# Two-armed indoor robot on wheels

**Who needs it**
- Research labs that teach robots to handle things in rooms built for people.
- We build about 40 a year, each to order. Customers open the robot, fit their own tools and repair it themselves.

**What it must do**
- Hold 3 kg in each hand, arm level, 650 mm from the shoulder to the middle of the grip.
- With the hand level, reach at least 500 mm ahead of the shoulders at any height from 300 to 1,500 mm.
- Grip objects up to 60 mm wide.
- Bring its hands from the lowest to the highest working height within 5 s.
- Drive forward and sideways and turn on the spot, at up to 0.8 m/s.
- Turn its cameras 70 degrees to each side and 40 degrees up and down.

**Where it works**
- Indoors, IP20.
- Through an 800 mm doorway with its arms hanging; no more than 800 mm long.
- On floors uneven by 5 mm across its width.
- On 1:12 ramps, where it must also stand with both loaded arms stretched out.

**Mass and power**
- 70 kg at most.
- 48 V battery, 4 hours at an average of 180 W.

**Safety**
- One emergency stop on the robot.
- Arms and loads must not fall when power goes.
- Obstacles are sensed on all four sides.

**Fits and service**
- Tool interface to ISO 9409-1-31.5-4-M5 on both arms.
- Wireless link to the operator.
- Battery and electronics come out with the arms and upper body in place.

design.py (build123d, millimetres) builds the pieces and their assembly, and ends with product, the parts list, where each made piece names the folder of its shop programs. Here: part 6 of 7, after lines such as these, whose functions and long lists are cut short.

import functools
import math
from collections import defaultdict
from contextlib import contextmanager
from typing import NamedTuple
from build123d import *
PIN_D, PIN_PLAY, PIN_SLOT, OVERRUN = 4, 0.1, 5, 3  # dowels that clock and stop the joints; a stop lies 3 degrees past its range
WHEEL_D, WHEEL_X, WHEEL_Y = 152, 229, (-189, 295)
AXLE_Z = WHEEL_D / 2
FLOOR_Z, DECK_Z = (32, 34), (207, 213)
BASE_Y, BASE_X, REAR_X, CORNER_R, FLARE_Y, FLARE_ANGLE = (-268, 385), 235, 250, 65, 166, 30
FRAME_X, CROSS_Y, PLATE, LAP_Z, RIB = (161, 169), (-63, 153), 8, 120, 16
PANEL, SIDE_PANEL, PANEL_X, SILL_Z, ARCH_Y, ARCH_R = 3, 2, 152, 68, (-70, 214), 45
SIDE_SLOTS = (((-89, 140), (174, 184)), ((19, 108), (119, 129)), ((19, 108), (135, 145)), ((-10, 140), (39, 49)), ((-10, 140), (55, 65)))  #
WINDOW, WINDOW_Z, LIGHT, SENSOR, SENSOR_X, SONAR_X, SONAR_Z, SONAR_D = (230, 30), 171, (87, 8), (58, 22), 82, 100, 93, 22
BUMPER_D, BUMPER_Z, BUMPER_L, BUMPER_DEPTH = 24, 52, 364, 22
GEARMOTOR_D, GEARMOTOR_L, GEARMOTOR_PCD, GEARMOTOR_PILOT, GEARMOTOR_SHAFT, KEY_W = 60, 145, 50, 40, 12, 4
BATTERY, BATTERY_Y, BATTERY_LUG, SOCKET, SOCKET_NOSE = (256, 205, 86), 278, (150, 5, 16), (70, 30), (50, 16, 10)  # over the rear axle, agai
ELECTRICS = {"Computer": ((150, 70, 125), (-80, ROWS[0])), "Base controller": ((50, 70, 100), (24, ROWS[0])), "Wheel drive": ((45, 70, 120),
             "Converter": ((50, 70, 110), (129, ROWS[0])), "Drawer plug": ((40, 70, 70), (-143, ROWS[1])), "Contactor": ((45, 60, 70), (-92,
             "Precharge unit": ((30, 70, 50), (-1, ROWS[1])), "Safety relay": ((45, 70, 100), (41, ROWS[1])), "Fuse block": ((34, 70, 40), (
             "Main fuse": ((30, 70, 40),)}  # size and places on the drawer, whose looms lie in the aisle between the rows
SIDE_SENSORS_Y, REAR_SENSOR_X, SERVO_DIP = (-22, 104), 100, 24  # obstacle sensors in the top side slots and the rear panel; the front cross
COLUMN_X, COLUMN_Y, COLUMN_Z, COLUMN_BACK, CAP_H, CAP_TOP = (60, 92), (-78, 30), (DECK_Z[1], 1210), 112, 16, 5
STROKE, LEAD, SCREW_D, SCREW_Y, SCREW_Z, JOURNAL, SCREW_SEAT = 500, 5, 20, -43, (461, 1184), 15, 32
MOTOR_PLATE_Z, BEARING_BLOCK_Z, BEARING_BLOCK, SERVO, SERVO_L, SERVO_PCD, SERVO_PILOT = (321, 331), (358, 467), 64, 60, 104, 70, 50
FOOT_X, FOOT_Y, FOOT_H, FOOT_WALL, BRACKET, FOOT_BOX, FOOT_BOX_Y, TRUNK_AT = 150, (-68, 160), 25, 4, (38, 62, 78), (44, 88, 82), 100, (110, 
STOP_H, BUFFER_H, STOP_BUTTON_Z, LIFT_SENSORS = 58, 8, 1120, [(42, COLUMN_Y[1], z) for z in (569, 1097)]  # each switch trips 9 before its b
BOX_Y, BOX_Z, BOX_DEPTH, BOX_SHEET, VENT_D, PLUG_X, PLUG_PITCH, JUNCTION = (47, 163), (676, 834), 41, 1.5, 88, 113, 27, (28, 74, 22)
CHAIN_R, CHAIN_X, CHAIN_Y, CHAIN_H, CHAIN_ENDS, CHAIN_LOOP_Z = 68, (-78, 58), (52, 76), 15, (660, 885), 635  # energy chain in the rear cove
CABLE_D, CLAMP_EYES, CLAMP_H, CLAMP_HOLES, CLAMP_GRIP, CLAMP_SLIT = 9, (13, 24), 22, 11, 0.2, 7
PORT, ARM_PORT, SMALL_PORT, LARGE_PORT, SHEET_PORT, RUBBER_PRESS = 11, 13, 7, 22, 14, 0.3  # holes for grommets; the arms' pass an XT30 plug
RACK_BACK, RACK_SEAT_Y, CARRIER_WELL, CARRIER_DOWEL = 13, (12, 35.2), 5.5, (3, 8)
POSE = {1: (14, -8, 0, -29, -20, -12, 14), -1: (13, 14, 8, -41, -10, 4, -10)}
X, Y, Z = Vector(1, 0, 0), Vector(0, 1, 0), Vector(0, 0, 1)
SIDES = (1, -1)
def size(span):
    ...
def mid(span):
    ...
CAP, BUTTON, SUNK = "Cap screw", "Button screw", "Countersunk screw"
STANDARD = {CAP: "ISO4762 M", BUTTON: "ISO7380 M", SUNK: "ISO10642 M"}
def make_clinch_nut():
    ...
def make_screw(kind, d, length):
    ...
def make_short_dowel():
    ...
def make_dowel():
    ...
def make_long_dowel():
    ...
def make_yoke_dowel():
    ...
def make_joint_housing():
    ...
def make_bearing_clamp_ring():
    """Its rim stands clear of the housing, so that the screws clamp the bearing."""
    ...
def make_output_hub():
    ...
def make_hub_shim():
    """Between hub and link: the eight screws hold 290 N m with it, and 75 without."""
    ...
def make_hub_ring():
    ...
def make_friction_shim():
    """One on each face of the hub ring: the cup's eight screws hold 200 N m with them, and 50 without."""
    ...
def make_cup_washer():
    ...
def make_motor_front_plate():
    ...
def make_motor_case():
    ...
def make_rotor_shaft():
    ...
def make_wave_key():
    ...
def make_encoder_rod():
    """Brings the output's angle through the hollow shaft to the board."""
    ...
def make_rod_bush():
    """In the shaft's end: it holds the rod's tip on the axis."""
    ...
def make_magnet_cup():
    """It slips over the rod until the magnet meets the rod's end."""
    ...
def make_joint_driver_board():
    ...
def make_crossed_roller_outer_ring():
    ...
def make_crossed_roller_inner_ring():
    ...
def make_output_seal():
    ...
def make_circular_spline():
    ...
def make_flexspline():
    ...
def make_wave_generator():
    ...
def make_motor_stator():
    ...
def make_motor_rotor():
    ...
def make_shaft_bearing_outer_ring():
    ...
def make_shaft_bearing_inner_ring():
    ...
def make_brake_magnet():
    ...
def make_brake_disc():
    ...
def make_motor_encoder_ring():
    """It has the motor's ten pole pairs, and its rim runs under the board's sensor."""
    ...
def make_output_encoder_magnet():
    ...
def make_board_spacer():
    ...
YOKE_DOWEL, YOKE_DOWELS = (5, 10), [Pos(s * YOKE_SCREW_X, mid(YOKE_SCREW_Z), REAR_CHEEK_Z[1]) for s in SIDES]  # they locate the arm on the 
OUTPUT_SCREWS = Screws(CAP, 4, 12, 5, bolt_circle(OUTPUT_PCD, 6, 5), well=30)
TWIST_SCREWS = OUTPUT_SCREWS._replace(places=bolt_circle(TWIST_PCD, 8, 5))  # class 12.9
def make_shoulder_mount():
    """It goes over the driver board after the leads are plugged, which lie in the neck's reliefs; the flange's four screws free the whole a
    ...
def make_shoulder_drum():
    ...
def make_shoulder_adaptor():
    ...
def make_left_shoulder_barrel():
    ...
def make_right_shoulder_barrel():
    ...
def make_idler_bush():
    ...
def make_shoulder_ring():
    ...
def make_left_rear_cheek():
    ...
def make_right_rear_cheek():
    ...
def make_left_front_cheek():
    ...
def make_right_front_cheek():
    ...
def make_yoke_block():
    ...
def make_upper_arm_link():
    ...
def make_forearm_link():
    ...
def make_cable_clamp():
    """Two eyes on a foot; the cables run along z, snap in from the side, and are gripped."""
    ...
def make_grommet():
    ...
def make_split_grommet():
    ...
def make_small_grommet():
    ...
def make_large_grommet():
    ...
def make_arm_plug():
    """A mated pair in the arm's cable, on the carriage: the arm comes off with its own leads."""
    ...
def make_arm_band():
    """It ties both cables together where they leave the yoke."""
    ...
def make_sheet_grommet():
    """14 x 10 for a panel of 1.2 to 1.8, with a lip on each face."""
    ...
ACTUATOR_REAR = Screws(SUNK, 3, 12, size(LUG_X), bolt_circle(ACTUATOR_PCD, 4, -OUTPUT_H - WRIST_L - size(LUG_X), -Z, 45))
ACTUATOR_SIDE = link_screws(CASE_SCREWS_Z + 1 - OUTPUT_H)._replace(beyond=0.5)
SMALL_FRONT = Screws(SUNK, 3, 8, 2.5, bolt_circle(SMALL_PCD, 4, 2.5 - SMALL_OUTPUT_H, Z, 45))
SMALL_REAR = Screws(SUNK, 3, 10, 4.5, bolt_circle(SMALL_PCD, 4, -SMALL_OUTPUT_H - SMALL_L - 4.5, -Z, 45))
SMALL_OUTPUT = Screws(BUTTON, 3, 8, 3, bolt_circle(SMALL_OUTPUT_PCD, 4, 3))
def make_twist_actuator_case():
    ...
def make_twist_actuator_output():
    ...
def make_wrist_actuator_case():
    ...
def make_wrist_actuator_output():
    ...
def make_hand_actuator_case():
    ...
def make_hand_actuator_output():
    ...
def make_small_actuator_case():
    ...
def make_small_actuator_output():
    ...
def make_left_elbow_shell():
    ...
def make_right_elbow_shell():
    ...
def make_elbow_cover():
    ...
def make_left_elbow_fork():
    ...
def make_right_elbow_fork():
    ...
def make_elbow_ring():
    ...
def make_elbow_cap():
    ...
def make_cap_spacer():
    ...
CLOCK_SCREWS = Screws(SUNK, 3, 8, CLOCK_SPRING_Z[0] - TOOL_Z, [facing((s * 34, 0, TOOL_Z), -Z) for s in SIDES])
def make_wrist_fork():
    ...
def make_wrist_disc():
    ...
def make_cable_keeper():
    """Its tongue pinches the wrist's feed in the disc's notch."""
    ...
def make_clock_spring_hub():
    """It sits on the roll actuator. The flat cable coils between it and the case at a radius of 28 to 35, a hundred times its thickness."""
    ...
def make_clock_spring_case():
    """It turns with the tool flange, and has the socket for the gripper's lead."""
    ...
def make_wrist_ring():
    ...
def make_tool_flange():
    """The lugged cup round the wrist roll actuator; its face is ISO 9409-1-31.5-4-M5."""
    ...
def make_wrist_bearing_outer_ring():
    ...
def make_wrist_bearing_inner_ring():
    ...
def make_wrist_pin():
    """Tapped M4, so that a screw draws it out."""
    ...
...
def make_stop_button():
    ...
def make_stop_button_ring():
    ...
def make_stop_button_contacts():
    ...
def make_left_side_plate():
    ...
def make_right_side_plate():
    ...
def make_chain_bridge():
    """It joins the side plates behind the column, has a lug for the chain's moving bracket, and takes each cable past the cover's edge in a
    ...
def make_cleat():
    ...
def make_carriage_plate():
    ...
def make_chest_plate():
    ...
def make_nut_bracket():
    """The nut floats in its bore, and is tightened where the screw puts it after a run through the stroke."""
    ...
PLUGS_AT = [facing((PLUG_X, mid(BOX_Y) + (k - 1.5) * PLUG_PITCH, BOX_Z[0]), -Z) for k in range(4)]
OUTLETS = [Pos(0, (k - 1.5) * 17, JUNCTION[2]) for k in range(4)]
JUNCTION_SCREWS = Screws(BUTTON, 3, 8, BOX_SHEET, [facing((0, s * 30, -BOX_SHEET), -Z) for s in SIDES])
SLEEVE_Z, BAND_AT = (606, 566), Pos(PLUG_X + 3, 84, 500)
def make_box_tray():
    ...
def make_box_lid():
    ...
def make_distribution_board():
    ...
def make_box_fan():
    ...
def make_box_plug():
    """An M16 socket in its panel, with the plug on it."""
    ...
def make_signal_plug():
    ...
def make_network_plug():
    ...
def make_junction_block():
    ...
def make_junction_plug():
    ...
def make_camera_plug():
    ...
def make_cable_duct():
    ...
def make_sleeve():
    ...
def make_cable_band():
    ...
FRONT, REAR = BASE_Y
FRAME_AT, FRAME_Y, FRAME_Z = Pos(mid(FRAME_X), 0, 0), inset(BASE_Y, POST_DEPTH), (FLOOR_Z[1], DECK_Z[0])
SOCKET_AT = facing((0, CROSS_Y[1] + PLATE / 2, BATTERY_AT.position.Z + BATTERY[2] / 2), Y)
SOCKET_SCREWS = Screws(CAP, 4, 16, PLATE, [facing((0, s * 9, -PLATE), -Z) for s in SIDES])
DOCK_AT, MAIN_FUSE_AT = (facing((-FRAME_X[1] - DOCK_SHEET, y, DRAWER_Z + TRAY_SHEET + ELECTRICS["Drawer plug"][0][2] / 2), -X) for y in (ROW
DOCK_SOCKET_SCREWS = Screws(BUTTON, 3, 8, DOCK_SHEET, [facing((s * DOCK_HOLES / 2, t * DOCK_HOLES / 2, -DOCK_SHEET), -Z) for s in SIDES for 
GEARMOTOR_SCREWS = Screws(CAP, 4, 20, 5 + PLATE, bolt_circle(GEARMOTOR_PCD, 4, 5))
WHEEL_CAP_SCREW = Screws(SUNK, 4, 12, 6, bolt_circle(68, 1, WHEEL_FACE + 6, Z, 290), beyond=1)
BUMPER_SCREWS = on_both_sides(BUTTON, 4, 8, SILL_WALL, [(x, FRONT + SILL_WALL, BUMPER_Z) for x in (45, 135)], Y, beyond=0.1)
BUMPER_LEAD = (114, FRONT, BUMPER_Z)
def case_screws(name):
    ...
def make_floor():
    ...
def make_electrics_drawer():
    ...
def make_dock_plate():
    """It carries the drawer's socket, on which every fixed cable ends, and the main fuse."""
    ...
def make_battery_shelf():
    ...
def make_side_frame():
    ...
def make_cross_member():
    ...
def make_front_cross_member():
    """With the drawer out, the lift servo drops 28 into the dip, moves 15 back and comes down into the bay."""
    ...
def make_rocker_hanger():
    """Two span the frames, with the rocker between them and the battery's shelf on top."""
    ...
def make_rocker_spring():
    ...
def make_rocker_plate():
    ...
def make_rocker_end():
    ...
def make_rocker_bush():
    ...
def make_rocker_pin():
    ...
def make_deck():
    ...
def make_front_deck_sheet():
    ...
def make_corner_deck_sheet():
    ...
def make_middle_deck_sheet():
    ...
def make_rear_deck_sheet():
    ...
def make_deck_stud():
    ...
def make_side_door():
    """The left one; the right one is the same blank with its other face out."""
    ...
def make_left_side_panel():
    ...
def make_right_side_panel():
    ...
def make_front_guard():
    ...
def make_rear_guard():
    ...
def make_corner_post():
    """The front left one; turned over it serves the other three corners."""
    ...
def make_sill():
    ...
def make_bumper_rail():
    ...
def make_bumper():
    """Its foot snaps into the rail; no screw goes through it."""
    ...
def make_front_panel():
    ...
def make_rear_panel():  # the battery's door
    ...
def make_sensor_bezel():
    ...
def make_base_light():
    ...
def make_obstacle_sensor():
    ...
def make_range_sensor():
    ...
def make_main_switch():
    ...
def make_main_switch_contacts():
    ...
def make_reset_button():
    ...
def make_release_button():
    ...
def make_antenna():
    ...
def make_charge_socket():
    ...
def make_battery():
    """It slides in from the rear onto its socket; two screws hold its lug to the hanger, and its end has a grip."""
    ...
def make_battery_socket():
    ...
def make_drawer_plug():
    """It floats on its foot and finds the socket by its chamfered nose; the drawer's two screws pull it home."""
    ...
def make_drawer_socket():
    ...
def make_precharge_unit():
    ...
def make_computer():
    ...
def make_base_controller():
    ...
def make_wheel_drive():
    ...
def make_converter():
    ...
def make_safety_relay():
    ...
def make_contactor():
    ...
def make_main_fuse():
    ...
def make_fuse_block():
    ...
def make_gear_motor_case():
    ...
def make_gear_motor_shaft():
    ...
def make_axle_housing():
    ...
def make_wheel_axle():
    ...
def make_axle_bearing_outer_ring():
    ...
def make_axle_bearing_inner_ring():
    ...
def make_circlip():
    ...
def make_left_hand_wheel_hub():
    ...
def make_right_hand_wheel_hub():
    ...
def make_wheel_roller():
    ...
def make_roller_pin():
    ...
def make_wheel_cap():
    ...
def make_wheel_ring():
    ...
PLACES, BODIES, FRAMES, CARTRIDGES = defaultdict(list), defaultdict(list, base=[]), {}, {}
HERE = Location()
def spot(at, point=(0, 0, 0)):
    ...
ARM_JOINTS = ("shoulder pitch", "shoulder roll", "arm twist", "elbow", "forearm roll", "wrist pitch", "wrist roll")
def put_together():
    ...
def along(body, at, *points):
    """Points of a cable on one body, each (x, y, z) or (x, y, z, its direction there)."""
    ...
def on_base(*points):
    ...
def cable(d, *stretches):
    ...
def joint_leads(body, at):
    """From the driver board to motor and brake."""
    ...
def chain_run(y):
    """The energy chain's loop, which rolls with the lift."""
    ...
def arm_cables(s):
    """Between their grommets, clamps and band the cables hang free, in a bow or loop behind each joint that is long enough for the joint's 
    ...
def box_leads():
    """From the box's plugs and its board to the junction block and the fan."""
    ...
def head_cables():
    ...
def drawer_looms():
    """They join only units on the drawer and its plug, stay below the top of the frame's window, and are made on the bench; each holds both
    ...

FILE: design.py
def base_cables():
    """The fixed harness. It keeps above and beside the drawer's way and ends on the drawer's socket; each cable holds both leads."""
    (switch, inlet, reset, release, antenna, socket, dock, fuse) = (at.position for at in (SWITCH_AT, INLET_AT, RESET_AT, RELEASE_AT, ANTENNA_AT, SOCKET_AT, DOCK_AT, MAIN_FUSE_AT))
    poles, box_x, behind, lane_z, half = switch.Z - 23, FOOT_BOX_AT.position.X, COLUMN_BACK - 5, DECK_Z[0] - 7, ELECTRICS["Drawer plug"][0][1] / 2
    top, rail = dock.Z + half, -mid(FRAME_X)
    overhead = lambda y, x=-188, z=lane_z: [(-112, y, z, -X), (rail, y, z - 24), (x, y, top, -Z)]
    from_front = lambda k, z: [(rail + 20, -112 - 3 * k, z, -X), (-196 - 3 * (k % 4), -72, z, Y), (-196 - 3 * (k % 4), 66 + 4.5 * k + top - z, z, Y), (-199 - 4 * (k % 2), 66 + 4.5 * k, top, -Z)]
    from_rear = lambda x, z: [(rail + 5, 194, z, -X), (x, CROSS_Y[1] + 8, z, -Y), (x, dock.Y + half, z, -Y)]
    down_the_cover = lambda x, y: [(x, behind, 1000, -Z), (x, behind, 300, -Z), (x, 94, 222, -Z), (x - 30, y, lane_z - 6, -X)]
    reverse = lambda points: [(*p[:3], *[-way for way in p[3:]]) for p in reversed(points)]

    def into_drive(s, k):
        """Up through the foot bar and into socket k."""
        (x, y, z), (u, v) = DRIVE_SOCKETS[k].position, ((4, -22.5), (7, -27), (2, -27), (3.5, -33))[k // 2]
        lane = (s * box_x + math.copysign(u, x), FOOT_BOX_Y + v)
        return [(*lane, FOOT_Z[1] - 14, Z), (*lane, FOOT_Z[1] + z + v - y, Z), (s * box_x + x, FOOT_BOX_Y + y, FOOT_Z[1] + z, Y), (s * box_x + x, FOOT_BOX_Y + y + 5, FOOT_Z[1] + z, Y)]

    runs = [(10, (-SOCKET[0] / 2, socket.Y + 9, socket.Z, -X), (-124, socket.Y + 9, socket.Z, -X), (rail - 10, 192, socket.Z, -X), (-208, CROSS_Y[1] + 6, socket.Z, -Y), (-212, 60, socket.Z + 4, -Y), (-204, fuse.Y - 6, top, -Z)),
            (10, (-184, fuse.Y + 8, top, Z), (rail, 44, 176), (-112, 50, lane_z, X), (-66, 52, lane_z, X), (-33, 58, 232, Z), (-33, 58, poles, Z)),
            (10, (-33, 84, poles, -Z), (-33, 84, 232, -Z), (-66, 83, lane_z, -X), *overhead(83)),
            (4, (inlet.X, inlet.Y - 14, inlet.Z, -Y), (46, 80, 254, -Z), (44, 86, 222, -Z), (10, 112, lane_z + 3, -X), *overhead(112, -180, lane_z + 3)),
            (4, (-SOCKET[0] / 2, socket.Y + 9, socket.Z - 10, -X), (-124, socket.Y + 9, 126, -X), *from_rear(-200, 116)),
            (4, (0, COLUMN_BACK - 47, STOP_BUTTON_Z, -Y), (0, COLUMN_BACK - 62, STOP_BUTTON_Z - 15, -Z), (-10, 66, 1070), *down_the_cover(-18, 117), *overhead(117, -180, lane_z - 6)),
            (3, (reset.X, reset.Y - 26, reset.Z, -Y), (44, 72, 1096), *down_the_cover(-12, 121), *overhead(121, -180, lane_z - 6)),
            (3, (release.X, release.Y - 26, release.Z, -Y), (-44, 72, 1096), *down_the_cover(-6, 0)[:3], (30, 98, lane_z - 8, X), (96, 98, lane_z - 8, X), (box_x - 2, 86, lane_z - 2), *into_drive(1, 5)),
            (3, (antenna.X, antenna.Y - 12, antenna.Z, -Y), (-40, 78, antenna.Z - 12), (-28, 92, 1110, -Z), *down_the_cover(-23, 112), *overhead(112, -176, lane_z - 6)),
            (3, (*BUMPER_LEAD, Y), (114, FRAME_Y[0] + 14, 72, Z), (100, -226, 132), (20, -150, 150), *from_front(0, 150)),
            (3, (-BUMPER_LEAD[0], REAR, BUMPER_Z, -Y), (-118, FRAME_Y[1] - 2, 56), (-146, 354, 110, Z), (-146, 320, 140, -Y), (-144, 226, 130, -Y), *from_rear(-188, 112)),
            (3, (-REAR_SENSOR_X, REAR - PANEL - 16, SONAR_Z, -Y), (-112, 354, SONAR_Z, -X), (-138, 354, 118, Z), (-138, 324, 146, -Y), (-138, 226, 126, -Y), *from_rear(-188, 105)),
            (3, *[(s * (REAR_SENSOR_X - SENSOR[0] / 2 - 2.5), REAR - PANEL - 8, SONAR_Z, -X) for s in SIDES]),
            (4, *reverse(overhead(108, -198)[1:]), (-138, 108, lane_z - 6), (-box_x + 4, 96, lane_z + 2), *into_drive(-1, 0)),
            (6, (6, SCREW_Y + SERVO / 2, 250, Y), (8, 9, 228, -Z), (34, 34, lane_z - 10, X), (88, 36, lane_z - 10, X), (box_x - 6, 54, lane_z - 2), *into_drive(1, 7))]
    for d, y, z, k in ((6, 120, lane_z + 2, 6), (3, 126, lane_z + 3, 1), (3, 126, lane_z - 3, 0)):  # the lift's supply, its stop lines and CAN
        runs.append((d, *reverse(overhead(y, -188 - 7 * (k == 1), z)), (92, y, z, X), (box_x + DRIVE_SOCKETS[k].position.X / 2, 96, z, -Y), *into_drive(1, k)))
    for k, (x, y, z) in enumerate(LIFT_SENSORS):
        lane = x - 13 - 4 * k
        runs.append((3, (x, y - 3, z - 13, -Z), (lane, y - 3, z - 60, -Z), (lane, y - 3, 222, -Z), (60, 44 + 4 * k, lane_z - 10, X), (96, 48 + 4 * k, lane_z - 10), *into_drive(1, 2 + k)))
    for k, (x, y, z) in enumerate([(0, FRONT + 11, WINDOW_Z)] + [(s * SENSOR_X, FRONT + 22, WINDOW_Z) for s in SIDES] + [(s * SONAR_X, FRONT + 17, SONAR_Z) for s in SIDES], 1):
        runs.append((3, (x, y, z, Y), (x * 0.9, y + 30, max(z, 124)), (min(x, 20) - 10, -150, 152 + 4 * k), *from_front(k, 152 + 4 * k)))
    back, (first, second), eye_z = BASE_X - SIDE_PANEL - 16, SIDE_SENSORS_Y, mid(SIDE_SLOTS[0][1])
    runs += [(3, (s * (back + 8), first + SENSOR[0] / 2 + 2.5, eye_z, Y), (s * (back + 8), second - SENSOR[0] / 2 - 2.5, eye_z, Y)) for s in SIDES]
    runs += [(3, (back, first, eye_z, -X), (200, first - 16, eye_z, -Y), (200, -76, eye_z, -Y), (-rail, -110, eye_z), (SENSOR_X + 20, -200, WINDOW_Z, -Y), (SENSOR_X + 20, FRONT + 22, WINDOW_Z, -Y)),
             (3, (-back, second + 10, eye_z, X), (14 - back, second + 10, eye_z - 14, -Z), (14 - back, second + 10, top, -Z))]
    result = [cable(d, on_base(*points)) for d, *points in runs]
    for k, s in enumerate(SIDES):
        result.append(cable(6, on_base((s * 62, WHEEL_Y[0], AXLE_Z + GEARMOTOR_D / 2 - 1.5, Z), (s * 62 - 14, -160, 140), *from_front(6 + k, 147 + 3 * s))))
        result.append(cable(6, along("rocker", HERE, (s * 85, WHEEL_Y[1] - GEARMOTOR_D / 2 + 1.5, AXLE_Z, -Y)),
                            on_base((s * 85, 240, AXLE_Z, -Y), (s * 85 - 34, 202, AXLE_Z + 6 + 6 * s, -X), *from_rear(-194, AXLE_Z + 6 + 6 * s))))
    for k, (at, lane) in enumerate(zip(PLUGS_AT, (65, 74, 93, 103))):
        x, y, band = PLUG_X, at.position.Y, BAND_AT.position + Y * (k - 1.5) * (CABLE_D + 1.5)
        drop = [(x, y, BOX_Z[0] - 24, -Z), (x, y, SLEEVE_Z[1], -Z), (band.X, band.Y, band.Z + 11, -Z), (band.X, band.Y, band.Z - 11, -Z)]
        if k < 2:
            eye, hole, (_, y, z) = OUTSIDE + CLAMP_EYES[k], TRUNK_PORTS[k].position.X, TRUNK_CLAMP_AT.position
            rest = [(eye + 9, y + 4, z + 45), (eye, y, z + 11, -Z), (eye, y, z - 11, -Z), (hole, TRUNK_AT[1] + 6, 290), (hole, TRUNK_AT[1], FOOT_Z[1], -Z), (hole, TRUNK_AT[1], lane_z + 28, -Z),
                    (hole, TRUNK_AT[1] + 28, lane_z, Y), (hole - 30 - 10 * k, lane + 3, lane_z, -X)]
        else:
            (_, y, z), x = COVER_PORTS[k].position, 58 - 12 * k
            rest = [(OUTSIDE + 27, y, z + 27, -Z), (OUTSIDE, y, z, -X), (OUTSIDE - 6, y, z, -X), (x, 88, 400, -Z), (x, 90, lane_z + 30, -Z), (x - 34, lane, lane_z, -X)]
        result.append(cable(CABLE_D, on_base(*drop, *rest, *overhead(lane))))
    return result


def cables():
    chain = cable(size(CHAIN_Y) - 2, chain_run(mid(CHAIN_Y)))
    return [*arm_cables(1), *arm_cables(-1), chain, *head_cables(), *drawer_looms(), *base_cables(), *box_leads(), *[lead for joint in CARTRIDGES.values() for lead in joint_leads(*joint)]]


# ======================================================================== the pieces
AL, AL_STRONG, AL_SHEET, AL_PROFILE, STEEL, STAINLESS, NYLON = "aluminium 6061-T6", "aluminium 7075-T6", "aluminium 5052-H32", "aluminium 6063-T6", "steel C45", "stainless steel 303", "PA12"
BRIGHT, BLACK, PLASTIC, RUBBER = "aluminium", "#26272a paint", "#222325 plastic", "black rubber"
DYED_BLACK, DYED_RED, DYED_BLUE = "#26272a anodised", "#d92b2b anodised", "#1f6fe0 anodised"
LENS, LAMP = "#23407a plastic", "#3fb4ff plastic"
MADE = {
    (AL, BRIGHT): ["Joint housing", "Bearing clamp ring", "Motor front plate", "Motor case", "Shoulder adaptor", "Finger", "Head bezel", "Deck", "Front panel", "Rear panel", "Corner post",
                   "Face strip", "Left side cap", "Right side cap", "Crossbar", "Lower plate", "Bearing block", "Bearing block cover", "Cleat", "Chest plate", "Nut bracket", "Magnet cup"],
    (AL, DYED_BLACK): ["Shoulder mount", "Shoulder drum", "Left shoulder barrel", "Right shoulder barrel", "Left rear cheek", "Right rear cheek", "Left front cheek", "Right front cheek", "Yoke block", "Left elbow shell",
                  "Right elbow shell", "Elbow cover", "Left elbow fork", "Right elbow fork", "Elbow cap", "Wrist fork", "Wrist disc", "Tool flange", "Gripper adaptor", "Gripper body", "Gripper floor", "Jaw carrier",
                  "Neck drum", "Pan housing", "Tilt cap", "Idle tilt cap", "Head stem", "Head shell", "Centre cap", "Motor plate", "Bearing collar", "Lift stop", "Left foot bar", "Right foot bar", "Foot bracket",
                  "Left side plate", "Right side plate", "Carriage plate", "Floor", "Side frame", "Cross member", "Front cross member", "Dock plate", "Rocker hanger", "Rocker plate", "Rocker end", "Axle housing", "Wheel cap"],
    (AL, DYED_RED): ["Red shoulder ring", "Red elbow ring", "Red wrist ring"],
    (AL, DYED_BLUE): ["Blue shoulder ring", "Blue elbow ring", "Blue wrist ring", "Pan ring", "Wheel ring"],
    (AL_STRONG, BRIGHT): ["Output hub", "Hub ring", "Rotor shaft"],
    (AL_PROFILE, BRIGHT): ["Upper arm link", "Forearm link", "Left upright", "Right upright"],
    (AL_SHEET, BRIGHT): ["Left side panel", "Right side panel", "Side door", "Rear cover"],
    (AL_SHEET, BLACK): ["Channel liner", "Back plate", "Box tray", "Box lid", "Front deck sheet", "Corner deck sheet", "Middle deck sheet", "Rear deck sheet", "Electrics drawer", "Battery shelf"],
    (STEEL, "blackened steel"): ["Pinion", "Jaw rack", "Wheel axle", "Rocker pin"],
    (STAINLESS, "stainless steel"): ["Encoder rod", "Deck stud", "Motor post", "Wrist pin"],
    ("stainless steel 304", "stainless steel"): ["Cup washer"],
    ("acetal (POM)", PLASTIC): ["Idler bush"],
    ("acrylic", "#0c0c0e plastic"): ["Head window"],
    (NYLON, PLASTIC): ["Cable clamp", "Cable keeper", "Chain bridge", "Foot box", "Front guard", "Rear guard", "Sill", "Sensor bezel"],
    ("rubber NBR", RUBBER): ["Finger pad"],
    ("FR4", "green"): ["Joint driver board", "Distribution board"],
}


def folder_of(piece):
    """Rings and sleeves of one shape come in several colours."""
    return "_".join(word for word in piece.lower().split() if word not in ("red", "blue", "green", "yellow", "black"))


def bought(name, finish="steel", grams=None, *threads, material=None):
    entry = {"bought": name, "finish": finish, "grams": grams, "threads": sum(threads, []), "material": material}
    return {key: value for key, value in entry.items() if value}


def tapped(d, pitch, at, length, male=False):
    return {"male": male, "d": d, "pitch": pitch, "from": spot(at), "to": spot(at, (0, 0, -length))}


def unit(name, **parts):
    """The parts of one bought unit: each with its finish, its grams and its tapped holes."""
    return {part.replace("_", " "): bought(name, *data) for part, data in parts.items()}


def ball_bearing(kind, number):
    return {f"{kind} {ring} ring": {"bought": f"BEARING {number}"} for ring in ("outer", "inner")}

def bought_pieces():
    actuator = "servo actuator, planetary gearbox, 48 V, {}, two absolute encoders, CAN driver with its own fuse, keyed plugs in and out"
    braked = actuator.format("{}, spring-applied brake, two-channel torque-off input that drops the brake")
    return {
        **unit("crossed roller bearing 40 x 65 x 10", Crossed_roller_outer_ring=("steel", 93), Crossed_roller_inner_ring=("steel", 67)),
        **unit("strain wave reducer, high-torque cup component set, size 20, 160:1, 52 N m, 120 peak", Circular_spline=("steel", 130), Flexspline=("steel", 56), Wave_generator=("steel", 84)),
        **unit("frameless motor 50 x 17, 48 V, 0.51 N m, 5.3 A", Motor_stator=("copper", 134), Motor_rotor=("steel", 57)),
        **unit("spring-applied brake 40 x 14, 24 V 4 W, 0.4 N m", Brake_magnet=("blackened steel", 65), Brake_disc=("steel", 10)),
        **ball_bearing("Shaft bearing", 6800), **ball_bearing("Wrist bearing", 688),
        "Output seal": bought("rotary shaft seal 47 x 54 x 2.4 NBR", RUBBER, 2, material="rubber NBR"),
        "Friction shim": bought("diamond-coated friction shim 31.6 x 16.4 x 0.1, eight holes on 24", "steel", 0.4),
        "Hub shim": bought("diamond-coated friction shim 45 x 22 x 0.1, eight holes on 32", "steel", 0.8),
        **{piece: {"bought": f"ISO2338 {d}x{length}"} for piece, (d, length) in {"Short dowel": (PIN_D, 8), "Dowel": (PIN_D, 12), "Long dowel": (PIN_D, 20), "Yoke dowel": YOKE_DOWEL, "Carrier dowel": CARRIER_DOWEL}.items()},
        "Wave key": bought("parallel key DIN6885 A 3 x 3 x 8, steel C45", "steel", 0.5, material=STEEL),
        "Motor encoder ring": bought("stepped encoder ring magnet 24 x 8 x 5.5, 10 pole pairs", "blackened steel", 9),
        "Output encoder magnet": bought("encoder magnet 6 x 2, NdFeB N35SH, magnetised across its diameter", "chrome", 0.42),
        "Rod bush": bought("plain sleeve bush 3 x 5 x 4, dry-running plastic", PLASTIC, 0.07, material="acetal (POM)"),
        "Board spacer": bought("aluminium spacer 5.5 x 3.2 x 4", BRIGHT, 0.2), "Cap spacer": bought("aluminium spacer 8 x 4.5 x 26.5", BRIGHT, 2.5),
        **unit(braked.format("56 x 88, 25 N m, 150 W, crossed roller output bearing for 80 N m of tilt"), Twist_actuator_case=(BLACK, 500, ACTUATOR_SIDE.threads(spare=0.5)),
               Twist_actuator_output=("steel", 90, TWIST_SCREWS.threads())),
        **unit(braked.format("56 x 44, 8 N m, 70 W, crossed roller output bearing for 35 N m of tilt"), Wrist_actuator_case=(BLACK, 325, ACTUATOR_SIDE.threads(spare=0.5), ACTUATOR_REAR.threads()),
               Wrist_actuator_output=("steel", 70, OUTPUT_SCREWS.threads())),
        **unit(braked.format("52 x 32, 3 N m, 25 W, crossed roller output bearing for 15 N m of tilt"), Hand_actuator_case=(BLACK, 160, SMALL_REAR.threads()), Hand_actuator_output=("steel", 25, SMALL_OUTPUT.threads())),
        **unit(actuator.format("44 x 32, 3 N m, 25 W, output bearing"), Small_actuator_case=(BLACK, 125, SMALL_FRONT.threads(), SMALL_REAR.threads()), Small_actuator_output=("steel", 25, SMALL_OUTPUT.threads())),
        **unit(braked.format("52 x 25, 2 N m, 15 W, keyed shaft"), Gripper_servo_case=(BLACK, 145, SERVO_SCREWS.threads()), Gripper_servo_shaft=("steel", 5, PINION_SCREW.threads())),
        **unit("miniature linear rail 9 x 96 with two standard blocks", Mini_rail=("steel", 36), Mini_rail_block=("steel", 16, MINI_BLOCK_SCREWS.threads(spare=0.8))),
        **unit("clock-spring rotary connector 52 x 75 x 23.5, 0.9 m of flat cable, 6 ways of 2 A, 170 degrees each way", Clock_spring_hub=(PLASTIC, 14), Clock_spring_case=(PLASTIC, 22, CLOCK_SCREWS.threads())),
        "Clinch nut": {"bought": "CLINCH M3"}, "Tool dowel": {"bought": "ISO2338 5x14"}, "Pinion washer": bought("washer ISO7093 3.2 x 9 x 0.8", "steel", 0.35),
        **unit("RGB-D stereo camera module, 5 V 4 W, Ethernet", Camera_module=("#46484c plastic", 160, CAMERA_SCREWS.threads()), Colour_lens=(LENS, 2), Depth_lens=(LENS, 1), Projector_lens=(LENS, 0.3)),
        "Camera supply": bought("potted DC converter 34 x 22 x 12, 24 V to 5 V 2 A, with leads", PLASTIC, 15, material="ABS"),
        "Arm plug": bought("inline circular connector, mated pair, two contacts of 16 A, two for CAN and two for the stop lines", PLASTIC, 12, material="PA66"),
        "Tool plug": bought("push-pull connector, press-in socket for a 7 mm hole with its plug, keyed, 6 contacts of 2 A", PLASTIC, 5, material="PA66"),
        "Head light": bought("LED light bar, blue, 24 V 1 W", LAMP, 10, material="PC"),
        "Base light": bought("LED light bar, blue, 24 V 1 W", LAMP, 10, material="PC"),
        **unit("ball screw 20 x 5, C7, ends machined, with flanged nut", Ball_screw=("steel", 1800, [tapped(JOURNAL, 1, Pos(0, 0, LOCK_NUT_Z), 12, male=True)]), Ball_nut=("steel", 380)),
        "Lock nut": bought("precision lock nut M15 x 1", "blackened steel", 15, [tapped(JOURNAL, 1, HERE, 10)]),
        "Lock nut spacer": bought("ground steel spacer ring 15 x 20 x 6", "steel", 6),
        **unit("angular contact ball bearing 7002, 15 x 32 x 9", Thrust_bearing_outer_ring=("steel", 19), Thrust_bearing_inner_ring=("steel", 11)),
        **ball_bearing("Top bearing", 6002), **ball_bearing("Axle bearing", 6804),
        "Coupling": bought("jaw coupling 30 x 35, bores 14 and 12, 7 N m", BLACK, 50, [tapped(4, 0.7, place, 7.5) for place in COUPLING_SCREWS_AT]),
        "Coupling set screw": {"bought": "ISO4026 M4x8"},
        "Socket nut": bought("panel nut M16 x 1", "chrome", 3, [tapped(16, 1, HERE, 3)]),
        **unit("servo motor 60 x 104, 48 V 200 W, 0.64 N m, with 24 V brake and absolute encoder", Lift_servo_case=(BLACK, 1150), Lift_servo_shaft=("steel", 54)),
        **unit("profile linear rail 15 x 686 with two blocks", Lift_rail=("steel", 990), Rail_block=("steel", 180, BLOCK_SCREWS.threads(spare=0.5))),
        "Lift buffer": {"bought": "FOOT 16x8"},
        "Lift sensor": bought("inductive proximity switch, side sensing, 5 mm on all metals, 24 V PNP NC", PLASTIC, 25, SENSOR_SCREWS.threads()),
        "Lift drive": bought("servo drive, 48 V 10 A, 20 A peak, CAN, quick-stop input, safe torque off, limit inputs, brake output with its own supply and a release input, keyed plugs", BLACK, 200, FOOT_BOX_SCREWS.threads()),
        "Brake chopper": bought("shunt regulator with resistor, 48 V, 100 W", BLACK, 200, FOOT_BOX_SCREWS.threads()),
        **unit("mushroom emergency stop for a 22 mm hole, 40 mm head, two NC contacts", Stop_button=("#d01818 plastic", 28, [tapped(22, 1.5, HERE, 13, male=True)]),
               Stop_button_ring=(PLASTIC, 4, [tapped(22, 1.5, HERE, 6)]), Stop_button_contacts=(PLASTIC, 28)),
        **{piece: bought("flush stainless push button for a 16 mm hole, one NO contact, 24 V", "stainless steel", 16, [tapped(16, 1, HERE, 15, male=True)]) for piece in ("Reset button", "Release button")},
        "Box fan": bought("axial fan 60 x 60 x 10, 24 V 1.2 W", PLASTIC, 25, material="PBT-GF30"),
        **{piece: bought(f"circular connector M16, panel socket with short plug for a 9 mm cable, {insert}", "chrome", 25, [tapped(16, 1, HERE, 12, male=True)])
           for piece, insert in (("Box plug", "8 contacts of 5 A"), ("Signal plug", "12 contacts of 3 A"), ("Network plug", "X-coded for Ethernet"))},
        "Junction block": bought("four-way M12 panel block, 16 A a power pin, one way Y-coded", PLASTIC, 60, JUNCTION_SCREWS.threads(), [tapped(12, 1, place, 9) for place in OUTLETS]),
        "Junction plug": bought("M12 hybrid plug, two contacts of 16 A and four for signals", "chrome", 15, [tapped(12, 1, HERE, 8, male=True)]),
        "Camera plug": bought("M12 hybrid plug, Y-coded, 24 V and Ethernet", "chrome", 15, [tapped(12, 1, HERE, 8, male=True)]),
        "Arm band": bought("hook-and-loop cable band 20 wide", PLASTIC, 2, material="fabric"),
        "Cable band": bought("hook-and-loop cable band 22 wide", PLASTIC, 3, material="fabric"),
        **{f"{colour} sleeve": bought(f"heat-shrink cable marker 14 x 34, {colour.lower()}", f"{code} plastic", 3, material="PVC")
           for colour, code in (("Black", "#2c2d30"), ("Yellow", "#f2c80f"), ("Green", "#1e9a3c"), ("Blue", "#1f6fe0"), ("Red", "#d92b2b"))},
        **{piece: bought(f"push-in rubber grommet for a hole of {hole} mm", RUBBER, grams, material="rubber EPDM")
           for piece, hole, grams in (("Small grommet", SMALL_PORT, 0.2), ("Grommet", PORT, 0.3), ("Large grommet", LARGE_PORT, 0.4))},
        "Split grommet": bought(f"split rubber grommet for a hole of {ARM_PORT} mm and a {CABLE_D} mm cable", RUBBER, 0.6, material="rubber EPDM"),
        "Chain anchor": bought("end bracket with tie-wrap comb, one of the two of an energy chain 15 x 24, radius 68, 500 long, links that open", PLASTIC, 55, ANCHOR_SCREWS.threads(spare=0.5), material="PA66"),
        "Slot guard": bought("strip brush 593 long, 15 mm nylon bristles, set in epoxy in a self-adhesive aluminium holder", BLACK, 70, material=AL_PROFILE),
        "Slot brush": {**bought("strip brush 593 long, 15 mm nylon bristles, set in epoxy in a self-adhesive aluminium holder", PLASTIC, 11, material="PA66"), "flexible": True},
        "Rocker spring": {**bought("rubber block 8 x 24 x 12.5, 80 Shore A", RUBBER, 3, material="rubber NBR"), "flexible": True},
        "Sheet grommet": {**bought("rubber grommet for a 14 mm hole, 14 x 10, 1.5 mm panel", RUBBER, 1, material="rubber"), "flexible": True},
        "Cable duct": bought("self-adhesive cable duct 22 x 14 x 230", PLASTIC, 25, material="PVC"),
        **unit("brushless gear motor 60 x 145, planetary gearbox 24:1, 48 V 150 W, 8 N m, with encoder and spring-applied 24 V brake, 5 N m at the output",
               Gear_motor_case=(BLACK, 1150, GEARMOTOR_SCREWS.threads()), Gear_motor_shaft=("steel", 50)),
        **unit("mecanum wheel 152 mm, 9 rubber rollers, 40 kg", Left_hand_wheel_hub=(BLACK, 330, WHEEL_CAP_SCREW.threads()),
               Right_hand_wheel_hub=(BLACK, 330, WHEEL_CAP_SCREW.threads()), Wheel_roller=("#2e2f31 rubber", 30), Roller_pin=("steel", 14)),
        "Circlip": {**bought("external circlip DIN471 20 x 1.2", "blackened steel", 1.3, material="spring steel"), "flexible": True},
        "Rocker bush": bought("flanged sintered bush 12 x 18 x 8", "bronze", 11, material="sintered bronze"),
        "Bumper": bought("safety contact edge 24 x 18 x 364 with a snap-in foot, 24 V", RUBBER, 100, material="rubber EPDM"),
        "Bumper rail": bought("aluminium C rail 20 x 7.5 x 364 for the contact edge, drilled and tapped", BLACK, 100, BUMPER_SCREWS.threads(spare=0), material=AL_PROFILE),
        "Obstacle sensor": bought("time-of-flight obstacle sensor, 100 degrees wide, 2 m, 24 V 1 W, CAN in and out", "#0c0c0e plastic", 25, material="PC"),
        "Range sensor": bought("ultrasonic range sensor 22 mm, 24 V 0.5 W", PLASTIC, 12, material="ABS"),
        **unit("rotary main switch for a 22 mm hole, 60 V DC 40 A", Main_switch=("#d01818 plastic", 25, [tapped(22, 1.5, HERE, 13, male=True)]),
               Switch_nut=(PLASTIC, 2, [tapped(22, 1.5, HERE, 3)]), Main_switch_contacts=(PLASTIC, 110)),
        "Charge socket": bought("circular connector M16, charge socket with shrouded female contacts, 58 V 5 A", "chrome", 12, [tapped(16, 1, HERE, 12, male=True)]),
        "Antenna": bought("dual-band Wi-Fi puck antenna 36 x 15 for a 16 mm hole, with 2 m of coaxial lead", PLASTIC, 25, [tapped(16, 1, HERE, 12, male=True)]),
        "Battery": bought("slide-in battery pack NMC 48 V 20 Ah, 40 A, with protection board, thermistor, grip and blind-mate plug", BLACK, 6800),
        "Battery socket": bought("floating blind-mate battery socket, 60 V 60 A, with charge and signal contacts", PLASTIC, 45, SOCKET_SCREWS.threads(), material="PA66"),
        "Drawer socket": bought("modular docking connector, socket half with coded modules: 2 x 40 A, 20 x 16 A, 72 signals, Ethernet, one coaxial", PLASTIC, 140, DOCK_SOCKET_SCREWS.threads(), material="PC"),
        **{piece: bought(name, BLACK, grams, case_screws(piece).threads()) for piece, (name, grams) in {
            "Computer": ("fanless computer, 24 V 60 W, Ethernet, Wi-Fi card for an outside antenna, four CAN lines, digital inputs", 900), "Precharge unit": ("precharge relay with 22 ohm resistor and voltage monitor, 60 V", 70),
            "Base controller": ("base controller with IMU, 24 V 5 W, CAN, 16 inputs and outputs", 200), "Wheel drive": ("dual brushless servo drive, 48 V, 2 x 10 A, CAN, quick-stop input, safe torque off, brake outputs with their own supply", 300),
            "Converter": ("DC converter 48 V to 24 V 8 A", 400), "Safety relay": ("two-channel safety relay, 24 V, with instant and delayed contacts and a feedback loop", 200),
            "Drawer plug": ("modular docking connector, floating plug half with guide pins: 2 x 40 A, 20 x 16 A, 72 signals, Ethernet, one coaxial", 140),
            "Contactor": ("contactor 60 V 60 A with mirror contact, 24 V coil", 200),
            "Main fuse": ("fuse holder with 58 V 40 A fuse", 60), "Fuse block": ("eight-way blade fuse block with cover and separate feeds, 58 V", 100)}.items()},
    }


def piece_list():
    pieces = {name: {"folder": folder_of(name), "material": material, "finish": finish} for (material, finish), names in MADE.items() for name in names}
    pieces.update(bought_pieces())
    for name in PLACES:
        for kind, standard in STANDARD.items():
            if name.startswith(kind):
                pieces[name] = {"bought": standard + name.split()[-1].lstrip("M"), "finish": "blackened steel" if kind == CAP else "zinc steel"}
    return {name: pieces[name] for name in PLACES}


def both_arms(angles, grip):
    move = {}
    for s, hand in zip(SIDES, ("left", "right")):
        wanted = [a * flip for a, flip in zip(angles, (1, s, s, 1, s, 1, s))] if angles else POSE[s]
        move.update({f"{hand} {joint}": a - posed for joint, a, posed in zip(ARM_JOINTS, wanted, POSE[s])}, **{f"{hand} gripper": grip})
    return move


def copies(name, piece):
    return [place * piece for place in PLACES[name]]


if __name__ == "__main__":
    put_together()
    assembly = Compound(children=[
        *copies("Floor", make_floor()),  # Floor
        *copies("Rocker end", make_rocker_end()),  # Rocker end
        *copies("Rocker plate", make_rocker_plate()),  # Rocker plate
        *copies("Gear motor case", make_gear_motor_case()),  # Gear motor case
        *copies("Gear motor shaft", make_gear_motor_shaft()),  # Gear motor shaft
        *copies("Axle housing", make_axle_housing()),  # Axle housing
        *copies("Axle bearing outer ring", make_axle_bearing_outer_ring()),  # Axle bearing outer ring
        *copies("Axle bearing inner ring", make_axle_bearing_inner_ring()),  # Axle bearing inner ring
        *copies("Wheel axle", make_wheel_axle()),  # Wheel axle
        *copies("Circlip", make_circlip()),  # Circlip
        *copies("Rocker bush", make_rocker_bush()),  # Rocker bush
        *copies("Rocker hanger", make_rocker_hanger()),  # Rocker hanger
        *copies("Rocker pin", make_rocker_pin()),  # Rocker pin
        *copies("Side frame", make_side_frame()),  # Side frame
        *copies("Rocker spring", make_rocker_spring()),  # Rocker spring
        *copies("Cross member", make_cross_member()),  # Cross member
        *copies("Front cross member", make_front_cross_member()),  # Front cross member
        *copies("Dock plate", make_dock_plate()),  # Dock plate
        *copies("Drawer socket", make_drawer_socket()),  # Drawer socket
        *copies("Drawer plug", make_drawer_plug()),  # Drawer plug
        *copies("Battery shelf", make_battery_shelf()),  # Battery shelf
        *copies("Battery socket", make_battery_socket()),  # Battery socket
        *copies("Deck", make_deck()),  # Deck
        *copies("Large grommet", make_large_grommet()),  # Large grommet
        *copies("Deck stud", make_deck_stud()),  # Deck stud
        *copies("Ball screw", make_ball_screw()),  # Ball screw
        *copies("Ball nut", make_ball_nut()),  # Ball nut
        *copies("Bearing collar", make_bearing_collar()),  # Bearing collar
        *copies("Thrust bearing outer ring", make_thrust_bearing_outer_ring()),  # Thrust bearing outer ring
        *copies("Thrust bearing inner ring", make_thrust_bearing_inner_ring()),  # Thrust bearing inner ring
        *copies("Bearing block", make_bearing_block()),  # Bearing block
        *copies("Lock nut spacer", make_lock_nut_spacer()),  # Lock nut spacer
        *copies("Lock nut", make_lock_nut()),  # Lock nut
        *copies("Coupling", make_coupling()),  # Coupling
        *copies("Motor post", make_motor_post()),  # Motor post
        *copies("Motor plate", make_motor_plate()),  # Motor plate
        *copies("Lift servo case", make_lift_servo_case()),  # Lift servo case
        *copies("Lift servo shaft", make_lift_servo_shaft()),  # Lift servo shaft
        *copies("Coupling set screw", make_coupling_set_screw()),  # Coupling set screw
        *copies("Bearing block cover", make_bearing_block_cover()),  # Bearing block cover
        *copies("Nut bracket", make_nut_bracket()),  # Nut bracket
        *copies("Top bearing outer ring", make_top_bearing_outer_ring()),  # Top bearing outer ring
        *copies("Top bearing inner ring", make_top_bearing_inner_ring()),  # Top bearing inner ring
        *copies("Crossbar", make_crossbar()),  # Crossbar
        *copies("Left upright", make_left_upright()),  # Left upright
        *copies("Right upright", make_right_upright()),  # Right upright
        *copies("Channel liner", make_channel_liner()),  # Channel liner
        *copies("Face strip", make_face_strip()),  # Face strip
        *copies("Lift rail", make_lift_rail()),  # Lift rail
        *copies("Lift stop", make_lift_stop()),  # Lift stop
        *copies("Lift buffer", make_lift_buffer()),  # Lift buffer
        *copies("Left foot bar", make_left_foot_bar()),  # Left foot bar
        *copies("Grommet", make_grommet()),  # Grommet
        *copies("Lift drive", make_lift_drive()),  # Lift drive
        *copies("Foot bracket", make_foot_bracket()),  # Foot bracket
        *copies("Right foot bar", make_right_foot_bar()),  # Right foot bar
        *copies("Brake chopper", make_brake_chopper()),  # Brake chopper
        *copies("Lower plate", make_lower_plate()),  # Lower plate
        *copies("Back plate", make_back_plate()),  # Back plate
        *copies("Lift sensor", make_lift_sensor()),  # Lift sensor
        *copies("Rail block", make_rail_block()),  # Rail block
        *copies("Left side plate", make_left_side_plate()),  # Left side plate
        *copies("Cleat", make_cleat()),  # Cleat
        *copies("Cable clamp", make_cable_clamp()),  # Cable clamp
        *copies("Left side cap", make_left_side_cap()),  # Left side cap
        *copies("Right side plate", make_right_side_plate()),  # Right side plate
        *copies("Right side cap", make_right_side_cap()),  # Right side cap
        *copies("Chain bridge", make_chain_bridge()),  # Chain bridge
        *copies("Carriage plate", make_carriage_plate()),  # Carriage plate
        *copies("Chest plate", make_chest_plate()),  # Chest plate
        *copies("Rear cover", make_rear_cover()),  # Rear cover
        *copies("Clinch nut", make_clinch_nut()),  # Clinch nut
        *copies("Sheet grommet", make_sheet_grommet()),  # Sheet grommet
        *copies("Stop button", make_stop_button()),  # Stop button
        *copies("Stop button ring", make_stop_button_ring()),  # Stop button ring
        *copies("Stop button contacts", make_stop_button_contacts()),  # Stop button contacts
        *copies("Reset button", make_reset_button()),  # Reset button
        *copies("Release button", make_release_button()),  # Release button
        *copies("Antenna", make_antenna()),  # Antenna
        *copies("Socket nut", make_socket_nut()),  # Socket nut
        *copies("Main switch", make_main_switch()),  # Main switch
        *copies("Switch nut", make_switch_nut()),  # Switch nut
        *copies("Main switch contacts", make_main_switch_contacts()),  # Main switch contacts
        *copies("Charge socket", make_charge_socket()),  # Charge socket
        *copies("Chain anchor", make_chain_anchor()),  # Chain anchor
        *copies("Slot guard", make_slot_guard()),  # Slot guard
        *copies("Slot brush", make_slot_brush()),  # Slot brush
        *copies("Foot box", make_foot_box()),  # Foot box
        *copies("Box tray", make_box_tray()),  # Box tray
        *copies("Box plug", make_box_plug()),  # Box plug
        *copies("Signal plug", make_signal_plug()),  # Signal plug
        *copies("Network plug", make_network_plug()),  # Network plug
        *copies("Junction block", make_junction_block()),  # Junction block
        *copies("Board spacer", make_board_spacer()),  # Board spacer
        *copies("Distribution board", make_distribution_board()),  # Distribution board
        *copies("Box lid", make_box_lid()),  # Box lid
        *copies("Box fan", make_box_fan()),  # Box fan
        *copies("Junction plug", make_junction_plug()),  # Junction plug
        *copies("Camera plug", make_camera_plug()),  # Camera plug
        *copies("Cable duct", make_cable_duct()),  # Cable duct
        *copies("Black sleeve", make_sleeve()),  # Black sleeve
        *copies("Yellow sleeve", make_sleeve()),  # Yellow sleeve
        *copies("Blue sleeve", make_sleeve()),  # Blue sleeve
        *copies("Green sleeve", make_sleeve()),  # Green sleeve
        *copies("Red sleeve", make_sleeve()),  # Red sleeve
        *copies("Cable band", make_cable_band()),  # Cable band
        *copies("Front deck sheet", make_front_deck_sheet()),  # Front deck sheet
        *copies("Middle deck sheet", make_middle_deck_sheet()),  # Middle deck sheet
        *copies("Corner deck sheet", make_corner_deck_sheet()),  # Corner deck sheet
        *copies("Rear deck sheet", make_rear_deck_sheet()),  # Rear deck sheet
        *copies("Electrics drawer", make_electrics_drawer()),  # Electrics drawer
        *copies("Computer", make_computer()),  # Computer
        *copies("Base controller", make_base_controller()),  # Base controller
        *copies("Wheel drive", make_wheel_drive()),  # Wheel drive
        *copies("Converter", make_converter()),  # Converter
        *copies("Safety relay", make_safety_relay()),  # Safety relay
        *copies("Precharge unit", make_precharge_unit()),  # Precharge unit
        *copies("Contactor", make_contactor()),  # Contactor
        *copies("Main fuse", make_main_fuse()),  # Main fuse
        *copies("Fuse block", make_fuse_block()),  # Fuse block
        *copies("Sill", make_sill()),  # Sill
        *copies("Bumper rail", make_bumper_rail()),  # Bumper rail
        *copies("Corner post", make_corner_post()),  # Corner post
        *copies("Bumper", make_bumper()),  # Bumper
        *copies("Front panel", make_front_panel()),  # Front panel
        *copies("Sensor bezel", make_sensor_bezel()),  # Sensor bezel
        *copies("Base light", make_base_light()),  # Base light
        *copies("Obstacle sensor", make_obstacle_sensor()),  # Obstacle sensor
        *copies("Range sensor", make_range_sensor()),  # Range sensor
        *copies("Battery", make_battery()),  # Battery
        *copies("Rear panel", make_rear_panel()),  # Rear panel
        *copies("Left side panel", make_left_side_panel()),  # Left side panel
        *copies("Side door", make_side_door()),  # Side door
        *copies("Front guard", make_front_guard()),  # Front guard
        *copies("Rear guard", make_rear_guard()),  # Rear guard
        *copies("Right side panel", make_right_side_panel()),  # Right side panel
        *copies("Right hand wheel hub", make_right_hand_wheel_hub()),  # Right hand wheel hub
        *copies("Wheel roller", make_wheel_roller()),  # Wheel roller
        *copies("Roller pin", make_roller_pin()),  # Roller pin
        *copies("Wheel cap", make_wheel_cap()),  # Wheel cap
        *copies("Wheel ring", make_wheel_ring()),  # Wheel ring
        *copies("Left hand wheel hub", make_left_hand_wheel_hub()),  # Left hand wheel hub
        *copies("Neck drum", make_neck_drum()),  # Neck drum
        *copies("Small actuator case", make_small_actuator_case()),  # Small actuator case
        *copies("Small actuator output", make_small_actuator_output()),  # Small actuator output
        *copies("Centre cap", make_centre_cap()),  # Centre cap
        *copies("Pan housing", make_pan_housing()),  # Pan housing
        *copies("Pan ring", make_pan_ring()),  # Pan ring
        *copies("Dowel", make_dowel()),  # Dowel
        *copies("Head stem", make_head_stem()),  # Head stem
        *copies("Tilt cap", make_tilt_cap()),  # Tilt cap
        *copies("Idle tilt cap", make_idle_tilt_cap()),  # Idle tilt cap
        *copies("Head shell", make_head_shell()),  # Head shell
        *copies("Small grommet", make_small_grommet()),  # Small grommet
        *copies("Camera supply", make_camera_supply()),  # Camera supply
        *copies("Camera module", make_camera_module()),  # Camera module
        *copies("Depth lens", make_depth_lens()),  # Depth lens
        *copies("Colour lens", make_colour_lens()),  # Colour lens
        *copies("Projector lens", make_projector_lens()),  # Projector lens
        *copies("Head light", make_head_light()),  # Head light
        *copies("Head bezel", make_head_bezel()),  # Head bezel
        *copies("Head window", make_head_window()),  # Head window
        *copies("Shoulder mount", make_shoulder_mount()),  # Shoulder mount
        *copies("Split grommet", make_split_grommet()),  # Split grommet
        *copies("Shoulder drum", make_shoulder_drum()),  # Shoulder drum
        *copies("Joint housing", make_joint_housing()),  # Joint housing
        *copies("Short dowel", make_short_dowel()),  # Short dowel
        *copies("Crossed roller outer ring", make_crossed_roller_outer_ring()),  # Crossed roller outer ring
        *copies("Crossed roller inner ring", make_crossed_roller_inner_ring()),  # Crossed roller inner ring
        *copies("Output hub", make_output_hub()),  # Output hub
        *copies("Hub shim", make_hub_shim()),  # Hub shim
        *copies("Friction shim", make_friction_shim()),  # Friction shim
        *copies("Hub ring", make_hub_ring()),  # Hub ring
        *copies("Bearing clamp ring", make_bearing_clamp_ring()),  # Bearing clamp ring
        *copies("Output seal", make_output_seal()),  # Output seal
        *copies("Flexspline", make_flexspline()),  # Flexspline
        *copies("Cup washer", make_cup_washer()),  # Cup washer
        *copies("Circular spline", make_circular_spline()),  # Circular spline
        *copies("Encoder rod", make_encoder_rod()),  # Encoder rod
        *copies("Rod bush", make_rod_bush()),  # Rod bush
        *copies("Magnet cup", make_magnet_cup()),  # Magnet cup
        *copies("Motor case", make_motor_case()),  # Motor case
        *copies("Motor stator", make_motor_stator()),  # Motor stator
        *copies("Shaft bearing outer ring", make_shaft_bearing_outer_ring()),  # Shaft bearing outer ring
        *copies("Shaft bearing inner ring", make_shaft_bearing_inner_ring()),  # Shaft bearing inner ring
        *copies("Rotor shaft", make_rotor_shaft()),  # Rotor shaft
        *copies("Motor rotor", make_motor_rotor()),  # Motor rotor
        *copies("Motor front plate", make_motor_front_plate()),  # Motor front plate
        *copies("Wave key", make_wave_key()),  # Wave key
        *copies("Wave generator", make_wave_generator()),  # Wave generator
        *copies("Brake magnet", make_brake_magnet()),  # Brake magnet
        *copies("Brake disc", make_brake_disc()),  # Brake disc
        *copies("Motor encoder ring", make_motor_encoder_ring()),  # Motor encoder ring
        *copies("Output encoder magnet", make_output_encoder_magnet()),  # Output encoder magnet
        *copies("Joint driver board", make_joint_driver_board()),  # Joint driver board
        *copies("Shoulder adaptor", make_shoulder_adaptor()),  # Shoulder adaptor

        *copies("Left shoulder barrel", make_left_shoulder_barrel()),  # Left shoulder barrel
        *copies("Idler bush", make_idler_bush()),  # Idler bush
        *copies("Red shoulder ring", make_shoulder_ring()),  # Red shoulder ring
        *copies("Left rear cheek", make_left_rear_cheek()),  # Left rear cheek
        *copies("Yoke dowel", make_yoke_dowel()),  # Yoke dowel
        *copies("Upper arm link", make_upper_arm_link()),  # Upper arm link
        *copies("Twist actuator case", make_twist_actuator_case()),  # Twist actuator case
        *copies("Twist actuator output", make_twist_actuator_output()),  # Twist actuator output
        *copies("Yoke block", make_yoke_block()),  # Yoke block
        *copies("Left elbow shell", make_left_elbow_shell()),  # Left elbow shell
        *copies("Elbow cover", make_elbow_cover()),  # Elbow cover
        *copies("Left front cheek", make_left_front_cheek()),  # Left front cheek
        *copies("Forearm link", make_forearm_link()),  # Forearm link
        *copies("Wrist actuator case", make_wrist_actuator_case()),  # Wrist actuator case
        *copies("Wrist actuator output", make_wrist_actuator_output()),  # Wrist actuator output
        *copies("Left elbow fork", make_left_elbow_fork()),  # Left elbow fork
        *copies("Wrist fork", make_wrist_fork()),  # Wrist fork
        *copies("Red elbow ring", make_elbow_ring()),  # Red elbow ring
        *copies("Cap spacer", make_cap_spacer()),  # Cap spacer
        *copies("Elbow cap", make_elbow_cap()),  # Elbow cap
        *copies("Wrist disc", make_wrist_disc()),  # Wrist disc
        *copies("Cable keeper", make_cable_keeper()),  # Cable keeper
        *copies("Clock spring hub", make_clock_spring_hub()),  # Clock spring hub
        *copies("Clock spring case", make_clock_spring_case()),  # Clock spring case
        *copies("Red wrist ring", make_wrist_ring()),  # Red wrist ring
        *copies("Long dowel", make_long_dowel()),  # Long dowel
        *copies("Hand actuator case", make_hand_actuator_case()),  # Hand actuator case
        *copies("Hand actuator output", make_hand_actuator_output()),  # Hand actuator output
        *copies("Wrist bearing outer ring", make_wrist_bearing_outer_ring()),  # Wrist bearing outer ring
        *copies("Wrist bearing inner ring", make_wrist_bearing_inner_ring()),  # Wrist bearing inner ring
        *copies("Wrist pin", make_wrist_pin()),  # Wrist pin
        *copies("Tool flange", make_tool_flange()),  # Tool flange
        *copies("Tool dowel", make_tool_dowel()),  # Tool dowel
        *copies("Gripper adaptor", make_gripper_adaptor()),  # Gripper adaptor
        *copies("Gripper body", make_gripper_body()),  # Gripper body
        *copies("Tool plug", make_tool_plug()),  # Tool plug
        *copies("Gripper floor", make_gripper_floor()),  # Gripper floor
        *copies("Gripper servo case", make_gripper_servo_case()),  # Gripper servo case
        *copies("Gripper servo shaft", make_gripper_servo_shaft()),  # Gripper servo shaft
        *copies("Pinion", make_pinion()),  # Pinion
        *copies("Pinion washer", make_pinion_washer()),  # Pinion washer
        *copies("Mini rail", make_mini_rail()),  # Mini rail
        *copies("Mini rail block", make_mini_rail_block()),  # Mini rail block
        *copies("Jaw rack", make_jaw_rack()),  # Jaw rack
        *copies("Jaw carrier", make_jaw_carrier()),  # Jaw carrier
        *copies("Carrier dowel", make_carrier_dowel()),  # Carrier dowel
        *copies("Finger", make_finger()),  # Finger
        *copies("Finger pad", make_finger_pad()),  # Finger pad
        *copies("Arm plug", make_arm_plug()),  # Arm plug
        *copies("Arm band", make_arm_band()),  # Arm band
        *copies("Right shoulder barrel", make_right_shoulder_barrel()),  # Right shoulder barrel
        *copies("Blue shoulder ring", make_shoulder_ring()),  # Blue shoulder ring
        *copies("Right rear cheek", make_right_rear_cheek()),  # Right rear cheek
        *copies("Right elbow shell", make_right_elbow_shell()),  # Right elbow shell
        *copies("Right front cheek", make_right_front_cheek()),  # Right front cheek
        *copies("Right elbow fork", make_right_elbow_fork()),  # Right elbow fork
        *copies("Blue elbow ring", make_elbow_ring()),  # Blue elbow ring
        *copies("Blue wrist ring", make_wrist_ring()),  # Blue wrist ring
        *copies("Button screw M3x10", make_screw(BUTTON, 3, 10)),  # Button screw M3x10
        *copies("Button screw M3x25", make_screw(BUTTON, 3, 25)),  # Button screw M3x25
        *copies("Button screw M3x5", make_screw(BUTTON, 3, 5)),  # Button screw M3x5
        *copies("Button screw M3x6", make_screw(BUTTON, 3, 6)),  # Button screw M3x6
        *copies("Button screw M3x8", make_screw(BUTTON, 3, 8)),  # Button screw M3x8
        *copies("Button screw M4x10", make_screw(BUTTON, 4, 10)),  # Button screw M4x10
        *copies("Button screw M4x12", make_screw(BUTTON, 4, 12)),  # Button screw M4x12
        *copies("Button screw M4x16", make_screw(BUTTON, 4, 16)),  # Button screw M4x16
        *copies("Button screw M4x40", make_screw(BUTTON, 4, 40)),  # Button screw M4x40
        *copies("Button screw M4x8", make_screw(BUTTON, 4, 8)),  # Button screw M4x8
        *copies("Button screw M5x10", make_screw(BUTTON, 5, 10)),  # Button screw M5x10
        *copies("Cap screw M3x14", make_screw(CAP, 3, 14)),  # Cap screw M3x14
        *copies("Cap screw M3x16", make_screw(CAP, 3, 16)),  # Cap screw M3x16
        *copies("Cap screw M3x20", make_screw(CAP, 3, 20)),  # Cap screw M3x20
        *copies("Cap screw M3x6", make_screw(CAP, 3, 6)),  # Cap screw M3x6
        *copies("Cap screw M4x12", make_screw(CAP, 4, 12)),  # Cap screw M4x12
        *copies("Cap screw M4x16", make_screw(CAP, 4, 16)),  # Cap screw M4x16
        *copies("Cap screw M4x20", make_screw(CAP, 4, 20)),  # Cap screw M4x20
        *copies("Cap screw M4x25", make_screw(CAP, 4, 25)),  # Cap screw M4x25
        *copies("Cap screw M5x100", make_screw(CAP, 5, 100)),  # Cap screw M5x100
        *copies("Cap screw M5x12", make_screw(CAP, 5, 12)),  # Cap screw M5x12
        *copies("Cap screw M5x16", make_screw(CAP, 5, 16)),  # Cap screw M5x16
        *copies("Cap screw M5x25", make_screw(CAP, 5, 25)),  # Cap screw M5x25
        *copies("Cap screw M5x55", make_screw(CAP, 5, 55)),  # Cap screw M5x55
        *copies("Cap screw M6x16", make_screw(CAP, 6, 16)),  # Cap screw M6x16
        *copies("Cap screw M6x20", make_screw(CAP, 6, 20)),  # Cap screw M6x20
        *copies("Cap screw M6x45", make_screw(CAP, 6, 45)),  # Cap screw M6x45
        *copies("Cap screw M6x50", make_screw(CAP, 6, 50)),  # Cap screw M6x50
        *copies("Cap screw M8x25", make_screw(CAP, 8, 25)),  # Cap screw M8x25
        *copies("Countersunk screw M3x10", make_screw(SUNK, 3, 10)),  # Countersunk screw M3x10
        *copies("Countersunk screw M3x12", make_screw(SUNK, 3, 12)),  # Countersunk screw M3x12
        *copies("Countersunk screw M3x16", make_screw(SUNK, 3, 16)),  # Countersunk screw M3x16
        *copies("Countersunk screw M3x35", make_screw(SUNK, 3, 35)),  # Countersunk screw M3x35
        *copies("Countersunk screw M3x6", make_screw(SUNK, 3, 6)),  # Countersunk screw M3x6
        *copies("Countersunk screw M3x8", make_screw(SUNK, 3, 8)),  # Countersunk screw M3x8
        *copies("Countersunk screw M4x10", make_screw(SUNK, 4, 10)),  # Countersunk screw M4x10
        *copies("Countersunk screw M4x12", make_screw(SUNK, 4, 12)),  # Countersunk screw M4x12
        *copies("Countersunk screw M4x16", make_screw(SUNK, 4, 16)),  # Countersunk screw M4x16
        *copies("Countersunk screw M4x35", make_screw(SUNK, 4, 35)),  # Countersunk screw M4x35
        *copies("Countersunk screw M4x8", make_screw(SUNK, 4, 8)),  # Countersunk screw M4x8
        *copies("Countersunk screw M5x12", make_screw(SUNK, 5, 12)),  # Countersunk screw M5x12
